Visit to a maker of drawout air circuit breakers. Their panel builders want each breaker to report to the plant controller, so they need a small Modbus communication module that hides inside the breaker, behind the trip unit. About 20,000 a year. It sells as a mid-priced option: cost counts, but not ahead of reliability.

It reads the trip unit through that unit's infrared port and four dry state switches, pulses the 24 V trigger inputs of the opening and closing coils, and answers on four-wire RS-485. Tripping stays with the trip unit. Coil circuits must be isolated from the bus. Supply is 24 V DC, 1 W at most.

The space is 62 mm wide, 102 high and 18 deep, connections included; nothing may touch the trip unit. From the left M3 fixing (right and up positive):
- its boss is 8.4 wide and stands 5 proud of the mounting face;
- second M3, on the mounting face: 34.6, -2.5;
- locating pin, 3.4 across and 4 high: -5, 7.6;
- low half-round seat, 6.6 across: 48.9, -18.4;
- infrared port, 14 x 9: 35.7, -52.4.

Lower than 33 below that fixing, only the room more than 14 to its right is free. Switch leads arrive from the lower left, coil leads from the right. A 4 mm lead of the breaker comes down over the top right corner and leaves to the right.

Six conductors of 0.14 to 1.5 mm² come from above and are clamped to IEC 60999-1. Fitters reach only the front, with a 0.4 x 2.5 screwdriver, and lean on it with 30 N. A module must be changed without undoing the conductors one by one: freeing or joining them all by hand takes 50 N at most, and a 15 N tug must not free them.

IP20, flame class V0, and under 50 g, because the breaker's stroke shakes everything on its frame.

---

**What the space leaves me**

The electrical job is light: under 1 W, and no main current. The hard loads come from hands. A fitter leans on a screwdriver with 30 N, pushes a connection home with up to 50 N, and tightens clamps that are barely wider than the wire. The case has to carry all this within 18 mm of depth.

The free room is L-shaped, so the case is too: a body 54 wide over a leg 34.8 wide that reaches down to the infrared port. I build the depth from the back: a 1.5 cover, 1.9 of air for solder tails, a 1.0 board, 7.3 for components and a 1.8 front wall, together 13.5. The upper part steps up to 15 and 16. The trip unit's back is at 18, so 2 mm stays free.

A zinc die-cast case would be stiffer, but the plan is about 38 cm². Front and back in zinc, even at 1 mm, weigh 3,800 x 2 x 0.0066 = 50 g, which is the whole allowance. A black V0 polycarbonate case is light and insulates, so it needs no earth terminal. At 0.72 W, front and back together shed the heat with a rise of about 0.72 / (0.0076 x 10) = 9.5 K.

The left fixing is a 2 mm lug on the breaker's boss. The second is a tube that runs to the mounting face, so its screw doesn't squeeze the hollow case. A groove takes the locating pin and a round lug the half-round seat. The breaker's lead lies in a channel at the top right, with its floor at 9 and a low lip at 10.7 on the right. The top edge also has a scallop over a ramp, and a slotted bridge with a tab.

**Six wires that come away together**

Fixed terminals would save a housing and six contacts, but every module change would mean undoing six wires. I choose a plug in a header on the top edge, with wires from above and screws in front.

In the simplest clamp the screw presses the wire against the housing. An M2 screw at 0.25 N·m pushes with about 0.25 / (0.16 x 0.002) = 780 N. On a patch of plastic 1.8 x 3.4 that is 127 MPa, more than polyamide bears. So I close the force in metal: the screw's tip presses on a bronze current bar and draws a steel cage forward, which squeezes the wire against the bar's other side. The housing only stops the cage from turning.

The cage sets the pitch. A 2.0 wire room, two 0.4 walls, 0.1 of play and a 0.6 partition make 3.5 mm. A cage folded from 0.4 strip would have only 0.8 of doubled metal for thread, two turns of M2. I have it metal injection moulded in 42CrMo4 with a 1.4 nut, then tapped and hardened. Its two sides carry 780 / 2.64 = 295 MPa in tension. With bending I estimate 450 MPa against about 900 for the hardened steel, which has to be tested.

The screwdriver's 30 N passes through the screw's tip into the bar. The bar lies in a slot below and against two ledges of the wire's throat above, a span of 3.6. That gives 30 x 3.6 / 4 = 27 N·mm on a 1.8 x 0.6 section, or 250 MPa; hard phosphor bronze bears about 550.

Below the bar, each contact becomes a fork on a 0.8 square pin. Its gap is 0.5, so each tine spreads by 0.15 and presses with about 3.3 N. The pin's point, which spreads the fork, is 0.8 long. With friction of 0.3 to 0.5, twelve tines need about 23 to 34 N to go on.

A sprung tongue in the header's rear wall drops over a bump on the plug. The way in is a 30 degree ramp, the way out 60 degrees, so a firm pull frees it without a latch to find. The tongue's window sits 0.15 low, so the tongue rests on the 60 degree ramp and keeps drawing the plug home. Five keys between the nose's ribs bar a reversed plug.

**Where the pushes go**

Solder joints shouldn't carry 50 N. Three ribs in the shell stand under the header's foot, about 17 N each. A tongue of the cover stands right behind the header and takes the screwdriver's push.

Snap hooks would close the cover for less, but this push would then work on the hooks. I use four bought 2.2 x 8 thread-forming screws, two of them beside the header's ends. Three also clamp the board between the shell's pillars and the cover's cups. Each has at least 5.6 mm in its pillar, point included, or 2.5 diameters.

**Light in, stray light out**

If the whole shell were dyed to pass infrared, the receiver would see light from all sides. A separate dyed pane, 1.2 thick, is welded ultrasonically into a 17.5 x 12 opening, inside a crowned frame that stops 3.1 short of the trip unit. Emitter and receiver sit side by side on the board. A fin of the cover passes between them through a slot in the board and ends 0.6 behind the welded pane. The two ends of the link still take turns to send.

The module's electronics stand on the bus's side. The trip unit is reached by light, the switches are dry contacts, and two photo-MOSFET relays drive the coil inputs from an island that is to keep 4 mm from all other copper. This circuit isn't in the model yet. The switch socket opens downwards, next to a lead gutter behind the leg's skirt; the coil socket opens to the right.

**Making 20,000 a year**

This volume pays for moulds. Shell, cover and pane are polycarbonate; plug and header are V0 polyamide, whose spring and thin walls I need. Draft is 0.5 degree. The cover and pane pull straight, the shell needs one slide for a slot in its skirt, and the plug and header need slides. Contacts and pins are stamped at 120,000 a year each, and the clamp screws are cold headed. The four-layer board has all its parts in front. I buy the cover screws, sockets and electronic parts.

Assembly goes as follows:
1. Run each clamp screw into its cage, to half open, and push the pair into the plug from behind. Press the contacts up through the cages.
2. Press the pins into the header, solder it to the board, load the firmware and test.
3. Weld the pane into the shell; lay in the board, then the cover.
4. Drive four screws, stick the label in its recess and push in the plug.

**Check against the brief**

- Space: met for the drawn pieces, 56.1 x 92.6 x 16 of 62 x 102 x 18 over the locating lug and plug. The body ends 31.7 below the left fixing (limit 33), and the leg starts 15.2 to its right (limit 14). The sockets' plugs and leads aren't drawn; with 1.3 free under the switch socket, their bends must be worked out.
- Fixings, locators and port: the centres lie where the brief puts them, but fixings and locators have only 0.1 of play a side, so the tolerances must be added up.
- Sides that the leads come from: met, the sockets open downwards at the left and to the right.
- Breaker's lead: met; over the lip it reaches 14.7 of the 18.
- Mass: 37 g for the drawn pieces; the sockets and electronic parts may add 13 g, to be tested.
- Breaker's stroke: the hold of fixings and plug isn't shown; I need the acceleration from the maker to work it out.
- Supply: 24 x 0.03 = 0.72 W of 1 W as specified; the draw while sending and pulsing must be worked out from the circuit.
- Infrared link, bus, switches and coil pulses: to be tested.
- Coil isolation: 4 mm planned; to be laid out, then tested.
- Wires: the clamp opens to 2.0 x 2.5 and shuts on its tooth; IEC 60999-1 is to be tested.
- Screwdriver at 30 N: the bar holds by the sum above. I estimate that the plug yields by up to 0.24 mm; to be tested.
- Hand force: joining about 23 to 34 N, freeing an estimated 24 to 48 N, between limits of 15 and 50; to be tested. The top is too close for an estimate, so the 60 degree ramp must be eased before release.
- IP20: met against its 12.5 mm probe; the socket openings are 5.6 high and the wire entries 2.6 wide.
- V0: specified for the moulded plastics, but not shown at the plug's 0.44 partitions or for the PET label; both need grades rated at their thickness. The finished parts are to be tested.
- Cost: not costed.

Some weak spots stay open. The freeing force doubles between damp and dry polyamide. The partitions thin to 0.44 at the rear, which is enough only because all six poles belong to one 24 V circuit. Nothing is sealed. The plug must be pulled with the supply off; the maker has yet to say whether fitters can ensure that. The outputs can trigger a coil's electronics but can't feed the coil itself.

design.py (build123d, millimetres) builds the pieces and their assembly, and ends with product, the parts list, where each made piece names the folder of its shop programs. Its other words: bodies: what moves as one, the first standing still; joins: how the copies of a body hold; joints: a tree, each at 0 in the pose drawn; holds_by: the pair that keeps a setting, or hand, or load; flexible: thin and springy; stops: copies that meet at the end of a range; couples: gears, screws, belts and cables; followers: pushed along until they touch; order: each copy with the way it comes from, and how far; show: about six seconds of the product at work; stands: false if it is held, hung or bolted down; mounted: what a wall, door or bench holds; comes_out: pulls right out; part_of: the larger machine; limbs: a latch, tab or flap that bends as part of its piece; yearly: how many are made in a year; spec: the ratings, loads, sizes and flows of such a product; tools: tool points with their payload.

FILE: design.py
"""Modbus communication module for a drawout breaker. Pieces lie on their backs: x to the right, y up, z from the rear face to the front."""
from math import radians, tan

from build123d import *


DRAFT = 0.5
LEAN = tan(radians(DRAFT))
PLAY, BEVEL = 0.1, 0.2
UPRIGHT = (Align.CENTER, Align.CENTER, Align.MIN)

# Case
WIDTH, HEIGHT, WALL = 54, 83, 1.8
FACE_Z, STEP_Z, PAD_Z = 13.5, 15, 16
BODY_Y, STEP_Y = 33.3, 56
LEG_X, LEG_R = 19.2, 11
SKIRT_Z, SKIRT_GAP, SKIRT_SLOT, SKIRT_SLOT_H = 5.5, (10, 15), (16.4, 32.8), 1
GUTTER_W, GUTTER_END, WEB_Z = 4, 27, 7.5  # lead gutter behind the leg's skirt, and the web that braces the skirt
SCALLOP, SCALLOP_R = (36, 87.8), 7.5
RAMP_X, RAMP_Y, RAMP_Z, RAMP_R = 29.5, 68, 9.7, (4.5, 2)
PAD_X, PAD_Y, RIB_X, RIB = 33.3, 67.8, 41.8, 1.1
CHANNEL_Y, CHANNEL_Z, CHANNEL_R, LIP_Z = 57.4, 9, 3.8, 10.7
FIXING_D = 3.2  # M3 clearance, ISO 273 fine
LUG, LUG_Z, POCKET_W, RELIEF_W = (4, 65), (5, 7), 7, 8.6  # the lug sits on a boss of the breaker, which fills the relief
BOSS, RECESS_W, RECESS_Z = (38.6, 62.5), 8.4, 13
BOSS_D = 5.8
GROOVE, GROOVE_R = (-1, 72.6), 1.8
NOTCH, NOTCH_R, NOTCH_Z = (52.9, 46.6), 3.2, 3.6
BRIDGE, BRIDGE_W, BRIDGE_H, BRIDGE_SLOT, BUTTRESS_H, BUTTRESS_Z = (47.4, 83.8), 8.8, 2.4, (7.2, 1.4), 1.2, 3
TAB, TAB_Z = [(4.3, -0.5), (4.3, 0.2), (3.8, 1.9), (2.1, 3), (0.8, 3), (-2.9, 1.9), (-3.9, 0.5), (-3.9, -0.5)], 5.4
TAB_T, BRIDGE_SLOT_DEPTH = 2.4, 1.8
WINDOW, WINDOW_W, WINDOW_H = (39.7, 12.6), 17.5, 12
FRAME_W, FRAME_EDGE, FRAME_CROWN = 3.5, 0.7, 1.4
PANE, FLANGE, RIDGE = 1.2, 1.3, 0.3

# Cover and board
RIM, COVER, ROOT_R = 1.4, 1.5, 0.5
BOARD_Z, BOARD_T, BOARD_GAP, ROUTER_R = 3.4, 1, 0.4, 0.5
PARTS_Z = BOARD_Z + BOARD_T
SWITCH_PORT, COIL_PORT, PORT_Z = (10, BODY_Y), (WIDTH, 31), 9  # keyed sockets, 1.5 pitch, flush with the wall
PILLAR_D, PILOT_D, CUP_D, CUP_Z, COUNTERBORE_D = 5, 1.9, 7.4, 2, 4.6
TAPPING_D, TAPPING_L, TAPPING_HEAD_D, TAPPING_HEAD_H, TAPPING_TIP_D, TAPPING_POINT = 2.2, 8, 4.2, 1.83, 0.4, 1.76
BAFFLE_T, BAFFLE_W, BAFFLE_Z = 1.4, 9, 11.7
LABEL, LABEL_W, LABEL_H, LABEL_R, LABEL_T, LABEL_Z = (28, 46), 34, 16, 1.5, 0.1, 0.2

# Pluggable terminal: pitch 3.5, pins 0.8 square, wire to 1.5 mm2 (IEC 60999-1)
WAYS, PITCH, PIN = 6, 3.5, 0.8
TERMINAL = Vector(17, 83.7, 6.4)  # middle of the header's mouth, on the pins' plane: the origin of header, plug and contact
POLES = [(k - (WAYS - 1) / 2) * PITCH for k in range(WAYS)]
PLUG_W, PLUG_H, PLUG_REAR, PLUG_FRONT = 21.7, 8.9, -4.7, 5.8
TOP_FRONT, TOP_STEP, BROW_Y, HEEL_Y = 1.6, 0.5, 7.4, 0.6
SCREW_Y, ARCH_R, THIN = 3.2, 2.05, 0.6
MOUTH_W, MOUTH_Z = 2.6, (-4, 0.9)
NOSE_W, NOSE_L, NOSE_REAR, NOSE_FRONT, NOSE_RIB_W, NOSE_RIB_Z = 21.1, 6.8, -1.2, 4.4, 2.5, 5.2
HEADER_W, HEADER_REAR, HEADER_FRONT = 22.6, PARTS_Z - TERMINAL.Z, 6
FLOOR, FLARE, KEY_W, KEY_L, DOWEL_D, DOWEL_X, DOWEL_Y = 1.6, 0.3, 0.7, 5.5, 1.5, 8.5, -6.5
TONGUE_W, TONGUE_L, TONGUE_ROOM, SLIT, PRESET = 9, 6.6, 0.8, 1, 0.15  # the tongue stays on the detent's ramp and draws the plug home
DETENT_W, DETENT_H, DETENT_Y, DETENT_LAND, LEAD_IN, LET_GO, EYE_L = 2, 0.5, -0.8, 0.3, 30, 60, 1.8
PIN_TIP, PIN_ROW, PIN_TAIL, PIN_R, PIN_POINT, PIN_GRIP, PIN_HOLE = -2.2, -10.7, -3.9, 1.2, 0.2, 0.08, 1.3
PIN_TAPER = 0.8  # length of the point that spreads the fork
BITE, BITE_L, BITE_LAND, SHOULDER = 0.15, 0.6, 0.2, 0.4  # barbs of pins and contacts, a side
STRIP, BAR_W, BAR_TOP, THROAT_Y, PIN_WAY, PIN_MOUTH = 0.6, 1.8, 5.8, 6.5, 1.3, 1.5
SLOT_W, SLOT_T = BAR_W + PLAY / 2, STRIP + PLAY / 2
FORK_W, FORK_TIP_W, FORK_L, FORK_ROOT, FORK_R, FORK_GAP = 2.4, 2, 6.7, 0.5, 0.45, 0.5
TINE, TINE_TIP, TINE_LEAD = 0.7, 0.45, 0.4  # each presses on the pin with 3 N
WIRE_W, OPENING = 2, 2.5  # the open clamp takes gauges A1 (2.4 round, 1.5 over its flats) and B1 (1.9)
LEDGE = 0.5  # the throat's front corners back the bar's end against the screwdriver
AJAR = 1.2  # how far the clamps are open as assembled
CAGE_W, CAGE_H, CAGE_R, CAGE_FLOOR, CAGE_NUT, TOOTH_W, TOOTH_H = 2.8, 3.4, 0.1, 1.4, 1.4, 1, 0.1
CAGE_L = CAGE_FLOOR + OPENING + STRIP + CAGE_NUT
CAGE_Z = -STRIP / 2 - AJAR - CAGE_FLOOR
HEAD_D, HEAD_H, HEAD_R, DRIVE_W, DRIVE_H = 2.5, 1.5, 0.3, 0.5, 0.7  # for a blade 0.4 x 2.5, ISO 2380
COLLAR_D, COLLAR_H, LIP = 2.9, 0.4, 0.5  # the head's collar is shut in behind a lip of the plug
THREAD, LEAD, NECK_D, DOG_D = 2, 0.4, 1.6, 1.4  # M2
SHANK_L = PLUG_FRONT - HEAD_H - STRIP / 2
DOG_L, THREAD_END = CAGE_NUT - LEAD, SHANK_L - LEAD  # one turn past open, the screw idles on its plain point
POCKET_Z = PLUG_FRONT - HEAD_H
DRIVE_ANGLES = (-10, 10, -15, -10, 30, -50)
DOWEL_HOLES = [(TERMINAL.X + x, TERMINAL.Y + DOWEL_Y) for x in (-DOWEL_X, DOWEL_X)]
PIN_HOLES = [(TERMINAL.X + x, TERMINAL.Y + PIN_ROW) for x in POLES]
PIN_FOOT = -NOSE_L - FLOOR

# The case carries the header: a cover screw at each end, and ribs round its foot
CORNER = (3.4, 79.3)  # this screw stands beside the board, the others clamp it
PILOT_ENDS = {CORNER: STEP_Z - WALL, (30.6, 76): CUP_Z + TAPPING_L + THIN, (6, 45): FACE_Z - WALL, (30.6, 23): FACE_Z - WALL}
PILLARS = list(PILOT_ENDS)
SCREW_HOLES = PILLARS[1:]
CRADLES, CRADLE_PITCH, CRADLE_T, CRADLE_L, CRADLE_Z = 3, 7, 1.3, 4, 8.5

# Openings in the shell's wall: place, width, how far they reach from the rear, and how far the cover fills them
PORTS = [(Location(SWITCH_PORT, -90), 13, PORT_Z, BOARD_Z), (Location(COIL_PORT), 10, PORT_Z, BOARD_Z)]
BAY_W, BAY_Z = HEADER_W + 4 * PLAY, TERMINAL.Z + HEADER_FRONT
OPENINGS = [*PORTS, (Location((TERMINAL.X, HEIGHT), 90), BAY_W, BAY_Z + 2 * PLAY, PARTS_Z)]


def rect(x0, y0, x1, y1, mode=Mode.ADD):
    """Sketches a rectangle from corner to corner."""
    with Locations(((x0 + x1) / 2, (y0 + y1) / 2)):
        Rectangle(abs(x1 - x0), abs(y1 - y0), mode=mode)


def open_slot(at, width, run, mode=Mode.ADD):
    """Sketches a slot that is round about a point and runs out along x."""
    with Locations((at[0] + run / 2, at[1])):
        SlotCenterToCenter(abs(run), width, mode=mode)


def level(z):
    return Plane.XY.offset(z)


def across(y):
    """A sketch plane in x and z at that height, facing down."""
    return Plane.XZ.offset(-y)


def outline(inset=0):
    """The case seen from the front."""
    with BuildSketch() as s:
        rect(inset, BODY_Y + inset, WIDTH - inset, HEIGHT - inset)
        rect(LEG_X + inset, inset, WIDTH - inset, STEP_Y)
        fillet(s.vertices().sort_by_distance((LEG_X, 0, 0))[0], LEG_R - inset)
        with Locations(SCALLOP):
            Circle(SCALLOP_R + inset, mode=Mode.SUBTRACT)
    return s.sketch


def gutter(grow=0):
    """The strip along the leg's left side that lies outside the closed box."""
    with BuildSketch() as s:
        rect(LEG_X - 1, -1, GUTTER_END + grow, BODY_Y + PLAY + grow)
        with Locations((LEG_X + GUTTER_W + grow, GUTTER_W + grow)):
            RectangleRounded(WIDTH, HEIGHT, LEG_R - GUTTER_W - grow, align=Align.MIN, mode=Mode.SUBTRACT)
    return s.sketch


def room_plan(inset):
    """The closed box seen from behind, so far inside its outer faces."""
    with BuildSketch() as s:
        add(outline(inset))
        add(gutter(inset - PLAY), mode=Mode.SUBTRACT)
        open_slot(LUG, RELIEF_W + 2 * inset, -RELIEF_W, Mode.SUBTRACT)
        rect(0, LUG[1], GROOVE[0] + GROOVE_R + inset, GROOVE[1], Mode.SUBTRACT)
        for at, r in ((GROOVE, GROOVE_R), (NOTCH, NOTCH_R)):
            with Locations(at):
                Circle(r + inset, mode=Mode.SUBTRACT)
    return s.sketch


def drafted(plan, z0, z1, angle=DRAFT):
    """A plan drawn out from z0 to z1, narrowing by the draft."""
    start = Plane((0, 0, z0), z_dir=(0, 0, z1 - z0))
    with BuildPart() as p:
        with BuildSketch(level(z0)):
            add(plan)
        extrude(amount=z1 - z0)
        draft(p.faces() - p.faces().filter_by(Plane.XY), start, angle)
    return p.part


def shell_outside():
    """The shell as a solid, with all that shows from the front."""
    with BuildPart() as channel:
        with BuildSketch(level(PAD_Z)):
            rect(RIB_X + RIB, CHANNEL_Y, WIDTH - RIB, HEIGHT + 1)
        extrude(amount=CHANNEL_Z - PAD_Z, taper=DRAFT)
        fillet(channel.edges().group_by(Axis.Z)[0].sort_by(Axis.X)[0], CHANNEL_R)
    with BuildPart() as p:
        add(drafted(outline(), 0, PAD_Z))
        # Lower and upper face
        with BuildSketch(level(FACE_Z)):
            rect(0, 0, WIDTH, STEP_Y)
        with BuildSketch(level(STEP_Z)):
            rect(0, 0, PAD_X, HEIGHT)
            rect(0, PAD_Y, RIB_X, HEIGHT)
        extrude(amount=PAD_Z, mode=Mode.SUBTRACT)
        # Wire channel with its low lip and its ledge
        add(channel.part, mode=Mode.SUBTRACT)
        for x, y, z in ((WIDTH - 2 * RIB, CHANNEL_Y, LIP_Z), (RIB_X + RIB, BODY_Y, STEP_Z)):
            with BuildSketch(level(PAD_Z)):
                rect(x, y, WIDTH + 1, HEIGHT + 1)
            extrude(amount=z - PAD_Z, taper=DRAFT, mode=Mode.SUBTRACT)
        # Ramp under the scallop
        for y, z, radii in ((RAMP_Y, STEP_Z + PLAY, (PLAY, PLAY)), (HEIGHT, RAMP_Z, RAMP_R)):
            with BuildSketch(across(y)) as s:
                lean = (PAD_Z - z) * LEAN
                Polygon((RAMP_X + lean, z), (RIB_X - lean, z), (RIB_X, PAD_Z), (RAMP_X, PAD_Z), align=None)
                for x, r in zip((RAMP_X, RIB_X), radii):
                    fillet(s.vertices().sort_by_distance((x, z, 0))[0], r)
        loft(ruled=True, mode=Mode.SUBTRACT)
        # Screw pocket and walled recess
        for at, width, run, z in ((LUG, POCKET_W, -POCKET_W, LUG_Z[1]), (BOSS, RECESS_W, RECESS_W, RECESS_Z)):
            with BuildSketch(mode=Mode.PRIVATE) as s:
                open_slot(at, width, run)
            add(drafted(s.sketch, z, PAD_Z, -DRAFT), mode=Mode.SUBTRACT)
        # Half-round notch over its locating lug
        with Locations(NOTCH):
            Cone(NOTCH_R, NOTCH_R - NOTCH_Z * LEAN, NOTCH_Z, align=UPRIGHT)
        with Locations((*NOTCH, NOTCH_Z)):
            Cone(NOTCH_R, NOTCH_R + FACE_Z * LEAN, FACE_Z, align=UPRIGHT, mode=Mode.SUBTRACT)
        # Slotted bridge with its buttress and tab
        for h, z in ((BUTTRESS_H, BUTTRESS_Z), (BRIDGE_H, CHANNEL_Z)):
            with BuildSketch(level(TAB_Z)):
                rect(BRIDGE[0] - BRIDGE_W / 2, HEIGHT - RIB, BRIDGE[0] + BRIDGE_W / 2, HEIGHT + h)
            extrude(amount=z - TAB_Z, taper=DRAFT)
        with BuildSketch(level(CHANNEL_Z)), Locations(BRIDGE):
            SlotOverall(*BRIDGE_SLOT)
        extrude(amount=-BRIDGE_SLOT_DEPTH, taper=DRAFT, mode=Mode.SUBTRACT)
        with BuildSketch(level(TAB_Z)), Locations((BRIDGE[0], HEIGHT + BRIDGE_H)):
            Polygon(*TAB, align=None)
        extrude(amount=TAB_T, taper=DRAFT)
        # Crowned frame and the window's opening
        with BuildLine(level(FACE_Z)) as path:
            Polyline(*[(WINDOW[0] + i * WINDOW_W / 2, WINDOW[1] + j * WINDOW_H / 2) for i, j in ((1, 0), (1, 1), (-1, 1), (-1, -1), (1, -1))], close=True)
        with BuildSketch(Plane((WINDOW[0] + WINDOW_W / 2, WINDOW[1], FACE_Z), (1, 0, 0), (0, -1, 0))):
            with BuildLine():
                Polyline((0, FRAME_EDGE), (0, 0), (FRAME_W, 0), (FRAME_W, FRAME_EDGE))
                ThreePointArc((FRAME_W, FRAME_EDGE), (FRAME_W / 2, FRAME_CROWN), (0, FRAME_EDGE))
            make_face()
        sweep(path=path.wire(), transition=Transition.RIGHT)
        with Locations((*WINDOW, FACE_Z)):
            Box(WINDOW_W, WINDOW_H, 2 * WALL, mode=Mode.SUBTRACT)
    return p.part


def shell_hollow():
    """All that is hollowed out of the shell from behind"""
    ceiling = FACE_Z - WALL
    with BuildPart() as channel:
        with BuildSketch(level(PAD_Z)):
            rect(RIB_X + RIB - WALL, CHANNEL_Y - WALL, WIDTH, HEIGHT)
        extrude(amount=CHANNEL_Z - WALL - PAD_Z, taper=DRAFT)
    with BuildSketch() as upper:
        add(room_plan(WALL))
        rect(0, 0, WIDTH, STEP_Y + WALL, Mode.SUBTRACT)
        rect(0, 0, RELIEF_W, LUG[1], Mode.SUBTRACT)
    with BuildPart() as p:
        # The room behind the lower and the upper face
        for plan, z in ((room_plan(WALL), ceiling), (upper.sketch, STEP_Z - WALL)):
            room = drafted(plan, 0, z)
            add(room.fillet(ROOT_R, room.edges().group_by(Axis.Z)[-1]))
        # Even walls behind the recess, channel and ramp
        with BuildSketch(level(RECESS_Z - WALL)):
            open_slot(BOSS, RECESS_W + 2 * WALL, RECESS_W)
        extrude(amount=PAD_Z, mode=Mode.SUBTRACT)
        add(channel.part, mode=Mode.SUBTRACT)
        for y, z, slope in ((RAMP_Y, STEP_Z + PLAY, PLAY), (HEIGHT, RAMP_Z, RAMP_R[0] / 2)):
            with BuildSketch(across(y)):
                Polygon((RAMP_X - WALL + slope, z - WALL), (WIDTH, z - WALL), (WIDTH, STEP_Z), (RAMP_X - WALL - slope / 2, STEP_Z), align=None)
        loft(ruled=True, mode=Mode.SUBTRACT)
        # Stepped rim for the cover
        with BuildSketch():
            add(room_plan(RIM))
        extrude(amount=COVER)
        # Tube of the second fixing, and pillars for the cover's screws
        for places, d, z in (([BOSS], BOSS_D, 0), ([CORNER], PILLAR_D, BOARD_Z), (SCREW_HOLES, PILLAR_D, PARTS_Z)):
            with Locations(*[(*at, z) for at in places]):
                Cone(d / 2, d / 2 + STEP_Z * LEAN, STEP_Z, align=UPRIGHT, mode=Mode.SUBTRACT)
        for at, z in PILOT_ENDS.items():
            with BuildSketch(level(BOARD_Z)), Locations(at):
                Circle(PILOT_D / 2)
            extrude(amount=z - BOARD_Z, taper=DRAFT)
        with BuildSketch(mode=Mode.PRIVATE) as niche:
            open_slot(CORNER, COUNTERBORE_D, COUNTERBORE_D)
        add(drafted(niche.sketch, 0, BOARD_Z))
        # Ribs with a lead-in, and the header's bay in them
        with BuildSketch(level(STEP_Z)), Locations((TERMINAL.X, TERMINAL.Y + PIN_FOOT)), GridLocations(CRADLE_PITCH, 0, CRADLES, 1):
            rect(-CRADLE_T / 2, -CRADLE_L, CRADLE_T / 2, FLOOR)
        extrude(amount=CRADLE_Z - STEP_Z, taper=DRAFT, mode=Mode.SUBTRACT)
        with BuildSketch(), Locations((TERMINAL.X, TERMINAL.Y)):
            rect(-BAY_W / 2, PIN_FOOT - BAY_Z * LEAN, BAY_W / 2, -WALL)
        extrude(amount=BAY_Z, taper=DRAFT)
        with BuildSketch(level(CRADLE_Z + RIB)), Locations((TERMINAL.X, TERMINAL.Y)):
            rect(-NOSE_W / 2, PIN_FOOT, NOSE_W / 2, -NOSE_L)
        extrude(amount=-RIB, taper=-LEAD_IN)
        # Fixing holes, and the coring of the locating lug
        for at, z in ((LUG, LUG_Z[1]), (BOSS, RECESS_Z), (NOTCH, NOTCH_Z - WALL)):
            with Locations(at):
                Cone(FIXING_D / 2 + z * LEAN, FIXING_D / 2, z, align=UPRIGHT)
        # Relief behind the lug, locating groove, rebate and gutter behind the skirt
        with BuildSketch(mode=Mode.PRIVATE) as relief:
            open_slot(LUG, RELIEF_W, -LUG[0] - 1)
        with BuildSketch(mode=Mode.PRIVATE) as groove, Locations(GROOVE):
            Circle(GROOVE_R)
        with BuildSketch(mode=Mode.PRIVATE) as trough:
            add(outline(WALL))
            rect(LEG_X - 1, SKIRT_GAP[0], GUTTER_END, SKIRT_GAP[1])
            add(gutter(), mode=Mode.INTERSECT)
        for plan, z in ((relief.sketch, LUG_Z[0]), (groove.sketch, LUG_Z[0]), (gutter(), SKIRT_Z), (trough.sketch, ceiling)):
            add(drafted(plan, 0, z))
        # Web between the skirt and the leg
        with BuildSketch(level(FACE_Z)):
            rect(LEG_X, SKIRT_GAP[1], LEG_X + GUTTER_W + THIN, SKIRT_SLOT[0] - PLAY)
        extrude(amount=WEB_Z - FACE_Z, taper=DRAFT, mode=Mode.SUBTRACT)
        # Openings for the header and the two sockets
        for place, width, z, _ in OPENINGS:
            with BuildSketch(), Locations(place):
                Rectangle(3 * WALL, width)
            extrude(amount=z, taper=DRAFT)
    return p.part


def make_shell():
    with BuildPart() as p:
        add(shell_outside())
        add(shell_hollow(), mode=Mode.SUBTRACT)
        with BuildSketch(Plane.YZ.offset(LEG_X)):
            rect(SKIRT_SLOT[0], FACE_Z - WALL - SKIRT_SLOT_H, SKIRT_SLOT[1], FACE_Z - WALL)
        extrude(amount=WALL + THIN, mode=Mode.SUBTRACT)
    return p.part


def make_cover():
    """Plate with cups for the screws, and tongues that close the shell's openings and back the header"""
    relief_w, bore = TONGUE_W + 2 * SLIT, COUNTERBORE_D / 2
    with BuildPart() as p:
        with BuildSketch():
            add(room_plan(RIM + PLAY))
            with Locations(BOSS):
                Circle(BOSS_D / 2 + PLAY, mode=Mode.SUBTRACT)
            rect(0, CORNER[1], CORNER[0] + bore, HEIGHT, Mode.SUBTRACT)
        extrude(amount=COVER)
        for place, width, _, z in OPENINGS:
            with BuildSketch(), Locations(place):
                rect(-WALL, PLAY - width / 2, 0, width / 2 - PLAY)
            extrude(amount=z, taper=DRAFT)
        # Cups, and a rib that shuts off the room behind the detent
        with BuildSketch(level(COVER)):
            with Locations(*PILLARS):
                Circle(CUP_D / 2)
            add(room_plan(WALL + 2 * PLAY), mode=Mode.INTERSECT)
            open_slot(CORNER, COUNTERBORE_D - 2 * PLAY, bore)
            with Locations((TERMINAL.X, TERMINAL.Y)):
                rect(-HEADER_W / 2, -2 * WALL, HEADER_W / 2, -WALL)
                with GridLocations(HEADER_W - WALL, 0, 2, 1):
                    rect(-WALL / 2, -TONGUE_L, WALL / 2, -WALL)
                rect(-relief_w / 2 - COVER, -TONGUE_L - COVER, relief_w / 2 + COVER, -WALL)
                Rectangle(relief_w, 2 * TONGUE_L, mode=Mode.SUBTRACT)
        extrude(amount=BOARD_Z - COVER)
        with Locations((TERMINAL.X, HEIGHT, PARTS_Z)):
            Box(relief_w, 3 * WALL, 2 * TONGUE_ROOM, mode=Mode.SUBTRACT)
        with Locations(*[Location((*at, 0), (180, 0, 0)) for at in PILLARS]):
            CounterBoreHole(TAPPING_D / 2 + PLAY, bore, CUP_Z)
        with BuildSketch(level(COVER)), Locations(WINDOW):
            Rectangle(BAFFLE_T, BAFFLE_W)
        extrude(amount=BAFFLE_Z - COVER, taper=DRAFT)
        with BuildSketch(), Locations(LABEL):
            RectangleRounded(LABEL_W + 1, LABEL_H + 1, LABEL_R)
        extrude(amount=LABEL_Z, mode=Mode.SUBTRACT)
    return p.part


def make_window():
    """Infrared pane; the ridge on its flange, which melts in ultrasonic welding, is drawn as moulded"""
    with BuildPart() as p:
        with BuildSketch():
            RectangleRounded(WINDOW_W + 2 * FLANGE, WINDOW_H + 2 * FLANGE, FLANGE)
        extrude(amount=-PANE)
        with BuildSketch():
            Rectangle(WINDOW_W - 2 * PLAY, WINDOW_H - 2 * PLAY)
        extrude(amount=WALL, taper=DRAFT)
        with BuildSketch(mode=Mode.PRIVATE) as seam:
            RectangleRounded(WINDOW_W + FLANGE, WINDOW_H + FLANGE, FLANGE / 2)
        with BuildSketch(Plane.XZ), Locations(((WINDOW_W + FLANGE) / 2, RIDGE / 2)):
            Trapezoid(2 * RIDGE + PLAY, RIDGE, 45)
        sweep(path=seam.wire())
        with BuildSketch(level(-PANE)):
            RectangleRounded(WINDOW_W - 2 * PANE, WINDOW_H - 2 * PANE, THIN)
        extrude(amount=WALL, taper=DRAFT, mode=Mode.SUBTRACT)
    return p.part


def make_label():
    """Rating label"""
    with BuildPart() as p:
        with BuildSketch():
            RectangleRounded(LABEL_W, LABEL_H, LABEL_R)
        extrude(amount=LABEL_T)
    return p.part


def board_plan():
    """The routed edge of the board, with tabs for the sockets, clear of the corner screw, the header's tongue and the baffle"""
    clear = PILLAR_D / 2 + BOARD_GAP
    with BuildSketch() as s:
        add(room_plan(WALL + BOARD_GAP))
        for place, width, *_ in PORTS:
            with Locations(place):
                rect(-2 * WALL, BOARD_GAP - width / 2, -BOARD_GAP, width / 2 - BOARD_GAP)
        rect(0, CORNER[1] - clear, CORNER[0] + clear, HEIGHT, Mode.SUBTRACT)
        with Locations((TERMINAL.X, TERMINAL.Y)):
            Rectangle(TONGUE_W + 2 * SLIT, 2 * TONGUE_L, mode=Mode.SUBTRACT)
        offset(amount=ROUTER_R)
        offset(amount=-ROUTER_R)
        with Locations(BOSS):
            Circle(BOSS_D / 2 + BOARD_GAP, mode=Mode.SUBTRACT)
        with Locations(WINDOW):
            RectangleRounded(BAFFLE_T + 2 * BOARD_GAP, BAFFLE_W + 2 * BOARD_GAP, ROUTER_R, mode=Mode.SUBTRACT)
    return s.sketch


def make_board():
    with BuildPart() as p:
        with BuildSketch():
            add(board_plan())
            for places, d in ((DOWEL_HOLES, DOWEL_D + PLAY), (SCREW_HOLES, TAPPING_D + 2 * PLAY), (PIN_HOLES, PIN_HOLE)):
                with Locations(*places):
                    Circle(d / 2, mode=Mode.SUBTRACT)
        extrude(amount=BOARD_T)
    return p.part


def each_pole():
    return GridLocations(PITCH, 0, WAYS, 1)


def make_header():
    with BuildPart() as p:
        with BuildSketch(across(0)):
            rect(-HEADER_W / 2, HEADER_REAR, HEADER_W / 2, HEADER_FRONT)
        extrude(amount=NOSE_L + FLOOR)
        draft(p.faces().filter_by(Axis.X) + p.faces().sort_by(Axis.Z)[-1:], across(0), DRAFT)
        with BuildSketch(across(0)):
            rect(-NOSE_W / 2 - PLAY, NOSE_REAR - PLAY, NOSE_W / 2 + PLAY, NOSE_RIB_Z + PLAY)
        extrude(amount=NOSE_L, taper=DRAFT, mode=Mode.SUBTRACT)
        chamfer(p.faces().sort_by(Axis.Y)[-1].inner_wires()[0].edges(), FLARE)
        # Keys against a reversed plug, and the pins' seats
        with BuildSketch(across(-NOSE_L)), GridLocations(PITCH, 0, WAYS - 1, 1):
            rect(-KEY_W / 2, NOSE_FRONT + 2 * PLAY, KEY_W / 2, NOSE_RIB_Z + 3 * PLAY)
        extrude(amount=-KEY_L, taper=DRAFT)
        with BuildSketch(across(-NOSE_L)), each_pole():
            Rectangle(PIN - PIN_GRIP, PIN - PIN_GRIP)
        extrude(amount=FLOOR, mode=Mode.SUBTRACT)
        chamfer(p.faces().sort_by(Axis.Y)[0].inner_wires().edges(), BEVEL)
        # Sprung tongue with the detent's window, and dowels into the board
        with BuildSketch(level(HEADER_REAR)):
            with GridLocations(TONGUE_W + SLIT, 0, 2, 1):
                rect(-SLIT / 2, -TONGUE_L, SLIT / 2, 0)
            with Locations((0, DETENT_Y - EYE_L / 2)):
                Rectangle(DETENT_W + 4 * PLAY, EYE_L)
        extrude(amount=-HEADER_REAR, mode=Mode.SUBTRACT)
        with BuildSketch(level(HEADER_REAR)), Locations((-DOWEL_X, DOWEL_Y), (DOWEL_X, DOWEL_Y)):
            Circle(DOWEL_D / 2)
        extrude(amount=-BOARD_T)
        chamfer(p.edges().group_by(Axis.Z)[0], BEVEL)
    return p.part


def barb(edge, seat, y):
    """One side of a barb that rises from a stamped edge and bites into the wall of its seat"""
    return [(edge, y), (seat + BITE, y), (seat + BITE, y + BITE_LAND), (edge, y + BITE_LAND + BITE_L)]


PIN_EDGE = [(PIN / 2, PIN_FOOT - PIN), (PIN / 2 + SHOULDER, PIN_FOOT - PIN), (PIN / 2 + SHOULDER, PIN_FOOT), (PIN / 2, PIN_FOOT),
            *barb(PIN / 2, (PIN - PIN_GRIP) / 2, PIN_FOOT + THIN)]


def make_pin():
    """Square pin with a shoulder and a barb, pointed at both ends and bent once"""
    with BuildPart() as p:
        with BuildLine(Plane.YZ):
            FilletPolyline((PIN_TIP, 0), (PIN_ROW, 0), (PIN_ROW, PIN_TAIL), radius=PIN_R)
        with BuildSketch(across(PIN_TIP)):
            Rectangle(PIN, PIN)
        sweep()
        tip = p.faces().sort_by(Axis.Y)[-1]
        chamfer(tip.edges().filter_by(Axis.Z), PIN_POINT, PIN_TAPER, reference=tip)
        chamfer(p.edges().group_by(Axis.Z)[0].filter_by(Axis.Y), PIN_POINT)
        with BuildSketch():
            Polygon(*PIN_EDGE, *[(-x, y) for x, y in reversed(PIN_EDGE)], align=None)
        extrude(amount=PIN / 2, both=True)
    return p.part


def plug_pockets():
    """Pockets for the cages and bores for the screws' collars, open to the rear"""
    with BuildPart() as p:
        with BuildSketch(level(POCKET_Z)), Locations((0, SCREW_Y)), each_pole():
            Rectangle(CAGE_W + PLAY, CAGE_H + 2 * PLAY)
        extrude(amount=PLUG_REAR - POCKET_Z, taper=-DRAFT)
        with BuildSketch(level(PLUG_REAR)), Locations((0, SCREW_Y)), each_pole():
            Circle((COLLAR_D + PLAY) / 2)
        extrude(amount=PLUG_FRONT - LIP - PLUG_REAR)
    return p.part


def plug_funnel():
    """A wire entry, which ends over the open cage and hides the bar's end."""
    with BuildPart() as p:
        with BuildSketch(across(PLUG_H)) as mouth:
            rect(-MOUTH_W / 2, MOUTH_Z[0], MOUTH_W / 2, MOUTH_Z[1])
            chamfer(mouth.vertices().group_by(Axis.Y)[-1], PLAY)  # the ledges run out here
        with BuildSketch(across(THROAT_Y), across(SCREW_Y + CAGE_H / 2)) as throat:
            rect(-WIRE_W / 2, -STRIP / 2 - OPENING, WIRE_W / 2, -SLOT_T / 2)
            chamfer(throat.vertices().group_by(Axis.Y)[-1], LEDGE)
        loft(ruled=True)
    return p.part


def make_plug():
    funnel = plug_funnel()
    with BuildPart() as p:
        with BuildSketch(Plane.YZ):
            Polygon((HEEL_Y, PLUG_REAR), (PLUG_H, PLUG_REAR), (PLUG_H, TOP_FRONT), (PLUG_H - TOP_STEP, TOP_FRONT),
                    (BROW_Y, PLUG_FRONT), (PLAY, PLUG_FRONT), (PLAY, NOSE_REAR), align=None)
        extrude(amount=PLUG_W / 2, both=True)
        draft(p.faces().filter_by(Axis.X), level(0), DRAFT)
        # Arches under the screws
        for z, y in ((NOSE_FRONT, SCREW_Y - CAGE_H / 2 - THIN), (POCKET_Z + THIN, SCREW_Y)):
            with BuildSketch(level(z)):
                rect(THIN - PLUG_W / 2, 0, PLUG_W / 2 - THIN, y)
                with Locations((0, SCREW_Y)), each_pole():
                    Circle(ARCH_R, mode=Mode.SUBTRACT)
            extrude(amount=PLUG_FRONT, mode=Mode.SUBTRACT)
        # Ribbed nose with its detent
        with BuildSketch(across(PLAY)):
            rect(-NOSE_W / 2, NOSE_REAR, NOSE_W / 2, NOSE_FRONT)
        extrude(amount=NOSE_L + PLAY, taper=DRAFT)
        with BuildSketch(across(SCREW_Y)), Locations((0, NOSE_FRONT)), each_pole():
            RectangleRounded(NOSE_RIB_W, 2 * (NOSE_RIB_Z - NOSE_FRONT), THIN)
        extrude(amount=SCREW_Y + NOSE_L, taper=DRAFT)
        chamfer(p.edges().group_by(Axis.Y)[0], BEVEL)
        with BuildSketch(Plane.YZ), Locations((DETENT_Y + PRESET, NOSE_REAR - PLAY)):
            back, front = 1 / tan(radians(LET_GO)), 1 / tan(radians(LEAD_IN))
            toe = -DETENT_H * back - DETENT_LAND
            Polygon((2 * PLAY * back, 2 * PLAY), (toe - (DETENT_H + 2 * PLAY) * front, 2 * PLAY), (toe, -DETENT_H), (toe + DETENT_LAND, -DETENT_H), align=None)
        extrude(amount=DETENT_W / 2, both=True)
        # Pockets, lips round the heads, wire entries
        add(plug_pockets(), mode=Mode.SUBTRACT)
        with Locations((0, SCREW_Y, PLUG_FRONT)), each_pole():
            Hole((HEAD_D + PLAY) / 2, HEAD_H)
        with each_pole():
            add(funnel, mode=Mode.SUBTRACT)
        # Guides for the forks, flared ways for the pins, coring, and slots that hold each bar at both ends
        with BuildSketch(across(-NOSE_L)), each_pole():
            Rectangle(FORK_W + 2 * PLAY, SLOT_T + 2 * PLAY)
            rect(-PIN_WAY / 2, NOSE_REAR + THIN, PIN_WAY / 2, PIN_WAY)
            rect(-FORK_W / 2, PIN_WAY, FORK_W / 2, NOSE_FRONT - THIN)
        extrude(amount=-NOSE_L, taper=DRAFT, mode=Mode.SUBTRACT)
        with BuildSketch(across(-NOSE_L)), each_pole():
            Rectangle(PIN_MOUTH, PIN_MOUTH)
        extrude(amount=-THIN, taper=LEAD_IN, mode=Mode.SUBTRACT)
        with BuildSketch(across(0)), each_pole():
            Rectangle(SLOT_W, SLOT_T)
        extrude(amount=-BAR_TOP - PLAY, mode=Mode.SUBTRACT)
    return p.part


CONTACT_EDGE = [(FORK_TIP_W / 2, -FORK_L), (FORK_W / 2, -FORK_ROOT), (FORK_W / 2, 0), (BAR_W / 2, 0), *barb(BAR_W / 2, SLOT_W / 2, THIN),
                (BAR_W / 2, BAR_TOP - BEVEL), (BAR_W / 2 - BEVEL, BAR_TOP)]
TINE_EDGE = [(FORK_W / 2 - TINE, -FORK_ROOT), (FORK_W / 2 - TINE, 2.5 * TINE_LEAD - FORK_L), (FORK_GAP / 2, 1.5 * TINE_LEAD - FORK_L),
             (FORK_GAP / 2, TINE_LEAD - FORK_L), (FORK_TIP_W / 2 - TINE_TIP, -FORK_L)]


def make_contact():
    """Barbed current bar with a fork that is narrower than its pin"""
    with BuildPart() as p:
        with BuildSketch() as s:
            Polygon((0, -FORK_ROOT), *TINE_EDGE, *CONTACT_EDGE, (0, BAR_TOP), align=None)
            fillet(s.vertices().sort_by_distance((*TINE_EDGE[0], 0))[0], FORK_R)
            mirror(about=Plane.YZ)
        extrude(amount=STRIP / 2, both=True)
    return p.part


def cage_blank():
    """A ring round the wire and the current bar; its front is the screw's nut, and a tooth on its floor bites the wire"""
    with BuildPart() as p:
        with BuildSketch(Plane.XZ) as s:
            rect(-CAGE_W / 2, 0, CAGE_W / 2, CAGE_L)
            rect(-WIRE_W / 2, CAGE_FLOOR - TOOTH_H, WIRE_W / 2, CAGE_L - CAGE_NUT, Mode.SUBTRACT)
            fillet(s.vertices(), CAGE_R)
        extrude(amount=CAGE_H / 2, both=True)
        chamfer([edge for end in p.faces().filter_by(Axis.Y) for edge in end.inner_wires().edges()], BEVEL)
        with BuildSketch(Plane.YZ), Locations((0, CAGE_FLOOR - TOOTH_H)):
            Trapezoid(TOOTH_W, 2 * TOOTH_H, LEAD_IN)
        extrude(amount=CAGE_W / 2, both=True)
    return p.part


def make_cage():
    with BuildPart() as p:
        add(cage_blank())
        with Locations((0, 0, CAGE_L)):
            CounterSinkHole(THREAD / 2, THREAD / 2 + PLAY, CAGE_NUT + STRIP, 90)
    return p.part


def make_screw():
    """Slotted clamp screw with a collar and a plain point, its tip at z = 0."""
    with BuildPart() as p:
        for d, z, h in ((DOG_D, 0, DOG_L), (THREAD, DOG_L, THREAD_END - DOG_L), (NECK_D, THREAD_END, LEAD),
                        (COLLAR_D, SHANK_L, COLLAR_H), (HEAD_D, SHANK_L, HEAD_H)):
            with BuildSketch(level(z)):
                Circle(d / 2)
            extrude(amount=h)
        fillet(p.edges().sort_by(Axis.Z)[-1], HEAD_R)
        with Locations((0, 0, SHANK_L + HEAD_H)):
            Box(2 * HEAD_D, DRIVE_W, 2 * DRIVE_H, mode=Mode.SUBTRACT)
    return p.part


def make_cover_screw():
    """Pan-head screw for plastics"""
    with BuildPart() as p:
        Cylinder(TAPPING_HEAD_D / 2, TAPPING_HEAD_H, align=UPRIGHT)
        fillet(p.edges().sort_by(Axis.Z)[-1], TAPPING_HEAD_H / 2)
        with BuildSketch():
            Circle(TAPPING_D / 2)
        extrude(amount=TAPPING_POINT - TAPPING_L)
        with Locations((0, 0, -TAPPING_L)):
            Cone(TAPPING_TIP_D / 2, TAPPING_D / 2, TAPPING_POINT, align=UPRIGHT)
        with BuildSketch(level(TAPPING_HEAD_H)), PolarLocations(0, 2, angular_range=180):  # cross recess
            Rectangle(TAPPING_D, DRIVE_W)
        extrude(amount=-DRIVE_H, mode=Mode.SUBTRACT)
    return p.part


STAND = Rot(90, 0, 0)
MOUTH = STAND * Pos(TERMINAL)

if __name__ == "__main__":
    pin, contact, cage, screw, cover_screw = make_pin(), make_contact(), make_cage(), make_screw(), make_cover_screw()
    assembly = Compound(children=[
        STAND * make_shell(),  # Front shell-1
        STAND * make_cover(),  # Rear cover-1
        *[STAND * Location((*at, CUP_Z), (180, 0, 0)) * cover_screw for at in PILLARS],  # Cover screw
        STAND * Pos(*WINDOW, FACE_Z - WALL - RIDGE) * make_window(),  # Window-1
        STAND * Pos(*LABEL, LABEL_Z - LABEL_T) * make_label(),  # Label-1
        STAND * Pos(0, 0, BOARD_Z) * make_board(),  # Circuit board-1
        MOUTH * make_header(),  # Header-1
        MOUTH * make_plug(),  # Plug body-1
        *[MOUTH * Pos(x, 0, 0) * pin for x in POLES],  # Header pin
        *[MOUTH * Pos(x, 0, 0) * contact for x in POLES],  # Contact
        *[MOUTH * Pos(x, SCREW_Y, CAGE_Z) * cage for x in POLES],  # Clamp cage
        *[MOUTH * Location((x, SCREW_Y, STRIP / 2), a) * screw for x, a in zip(POLES, DRIVE_ANGLES)],  # Clamp screw
    ])


def point(x, y, z):
    """A point of the terminal, in the product's frame."""
    return list((MOUTH * Pos(x, y, z)).position)


WAY = range(1, WAYS + 1)
TRAVEL = [AJAR - OPENING, AJAR]  # open, shut
TURNS = [360 * mm / LEAD for mm in TRAVEL]
REAR, FRONT, UP, DOWN = [0, 1, 0], [0, -1, 0], [0, 0, 1], [0, 0, -1]

product = {
    "name": "Modbus communication module for a drawout breaker",
    "yearly": 20000,
    "part_of": "drawout air circuit breaker",
    "stands": False,
    "mounted": ["Front shell-1"],  # by two M3 screws of the breaker
    "pieces": {
        "Front shell": {"folder": "front_shell", "material": "PC V0", "finish": "#3a3a3a plastic"},
        "Rear cover": {"folder": "rear_cover", "material": "PC V0", "finish": "#3a3a3a plastic"},
        "Cover screw": {"bought": f"TAPPING {TAPPING_D}x{TAPPING_L}"},
        "Window": {"folder": "window", "material": "PC V0", "finish": "#333333 plastic"},  # dyed to pass infrared only
        "Label": {"folder": "label", "material": "PET", "finish": "white plastic"},
        "Circuit board": {"folder": "circuit_board", "material": "FR4", "finish": "green plastic"},
        "Header": {"folder": "header", "material": "PA6 V0", "finish": "#e4e4e4 plastic"},
        "Plug body": {"folder": "plug_body", "material": "PA6 V0", "finish": "white plastic"},
        "Header pin": {"folder": "header_pin", "material": "brass C260", "finish": "tin"},
        "Contact": {"folder": "contact", "material": "phosphor bronze", "finish": "tin", "flexible": True},
        "Clamp cage": {"folder": "clamp_cage", "material": "alloy steel 42CrMo4", "finish": "zinc steel",
                       "threads": [{"male": False, "d": THREAD, "pitch": LEAD, "from": [0, 0, CAGE_L], "to": [0, 0, CAGE_L - CAGE_NUT]}]},
        "Clamp screw": {"folder": "clamp_screw", "material": "bolt steel 23MnB4", "finish": "zinc steel",
                        "threads": [{"male": True, "d": THREAD, "pitch": LEAD, "from": [0, 0, DOG_L], "to": [0, 0, THREAD_END]}]},
    },
    "bodies": {
        "case": ["Front shell-1"],
        "plug": ["Plug body-1", *[f"Contact-{n}" for n in WAY]],
        **{f"screw {n}": [f"Clamp screw-{n}"] for n in WAY},
        **{f"cage {n}": [f"Clamp cage-{n}"] for n in WAY},
    },
    "joins": [
        ["Window-1", "Front shell-1", "weld"],  # ultrasonic
        ["Label-1", "Rear cover-1", "glue"],
        *[[f"Header pin-{n}", "Header-1", "press"] for n in WAY],  # up to the shoulder, and held by the barb
        *[[f"Header pin-{n}", "Circuit board-1", "solder"] for n in WAY],
        *[[f"Contact-{n}", "Plug body-1", "press"] for n in WAY],  # only the barbs on its two edges grip
    ],
    "joints": [
        {"name": "unplug", "type": "slide", "on": "case", "moves": "plug", "at": point(0, 0, 0), "axis": UP, "range": [0, 12],
         "comes_out": True, "holds_by": ["Header-1", "Plug body-1"]},  # the sprung detent; the forks' friction adds to it
        *[{"name": f"screw {n}", "type": "hinge", "on": "plug", "moves": f"screw {n}", "at": point(x, SCREW_Y, SHANK_L), "axis": REAR,
           "range": TURNS} for n, x in zip(WAY, POLES)],
        *[{"name": f"clamp {n}", "type": "slide", "on": "plug", "moves": f"cage {n}", "at": point(x, SCREW_Y, 0), "axis": FRONT,
           "range": TRAVEL} for n, x in zip(WAY, POLES)],
    ],
    "couples": [{"follows": f"clamp {n}", "drive": f"screw {n}", "ratio": LEAD / 360, "between": [f"Clamp cage-{n}", f"Clamp screw-{n}"]} for n in WAY],
    "stops": [
        {"joint": "unplug", "at": 0, "between": ["Plug body-1", "Header-1"]},
        # Turned back past the open stop, a screw rises one pitch and idles, its collar still short of the lip
        *[{"joint": f"clamp {n}", "at": at, "between": [f"Clamp cage-{n}", f"Contact-{n}"]} for n in WAY for at in TRAVEL],
    ],
    "limbs": [{"name": "detent", "of": "Header-1", "box": [[-(TONGUE_W + SLIT) / 2, -TONGUE_L + PLAY, HEADER_REAR - PLAY], [(TONGUE_W + SLIT) / 2, PLAY, NOSE_REAR]],
               "at": point(0, -TONGUE_L, (HEADER_REAR + NOSE_REAR) / 2), "axis": [-1, 0, 0], "range": [0, 6]}],
    "followers": [{"joint": "detent", "between": ["Header-1", "Plug body-1"], "toward": -1}],
    "order": [
        {"put": ["Front shell-1"]},
        {"put": ["Window-1"], "from": REAR, "travel": 20},
        {"group": "electronics", "steps": [
            {"put": ["Header-1"]},
            {"put": [f"Header pin-{n}" for n in WAY], "from": DOWN, "travel": 10},
            {"put": ["Circuit board-1"], "from": REAR, "travel": 10}]},
        {"put": ["@electronics"], "from": REAR, "travel": 20},
        {"put": ["Rear cover-1"], "from": REAR, "travel": 20},
        {"put": [f"Cover screw-{n + 1}" for n in range(len(PILLARS))], "from": REAR, "travel": 15},
        {"put": ["Label-1"], "from": REAR, "travel": 5},
        *[{"group": f"clamp {n}", "steps": [
            {"put": [f"Clamp cage-{n}"]},
            {"put": [f"Clamp screw-{n}"], "from": FRONT, "travel": 5}]} for n in WAY],
        {"group": "plug", "steps": [
            {"put": ["Plug body-1"]},
            # Pushed in until its collar meets the lip, a half-open clamp clears the bar's way by 0.6 on both sides
            *[{"put": [f"@clamp {n}"], "from": REAR, "travel": 15} for n in WAY],
            {"put": [f"Contact-{n}" for n in WAY], "from": DOWN, "travel": 15}]},
        {"put": ["@plug"], "from": UP, "travel": 12},
    ],
    "show": [
        {"move": {"unplug": 12}, "seconds": 1.2},
        {"move": {f"screw {n}": TURNS[0] for n in WAY}, "seconds": 1.5},
        {"move": {f"screw {n}": TURNS[1] / 2 for n in WAY}, "seconds": 2},
        {"move": {"unplug": 0}, "seconds": 1.3},
    ],
    "spec": {
        "volts": 24, "amps": 0.03, "watts": 0.72, "watts_lost": 0.72, "ip": 20,
        "size": [56.1, PAD_Z, TERMINAL.Y + PLUG_H], "grams": 37,
        "mates": [["Front shell-1", "fixing holes 3.2"], ["Header-1", "pluggable terminal 3.5"], ["Window-1", "infrared port"]],
        "loads": [{"on": "Plug body-1", "newtons": 50, "way": DOWN}, {"on": "Clamp screw-1", "newtons": 30, "way": REAR},
                  {"joint": "screw 1", "newton_metres": 0.25}],
        # The module comes off to the front once its three plugs are pulled and its two M3 screws are out
        "swap": {"pull": FRONT, "grip": "Front shell-1", "live": False, "tools": True},
    },
}
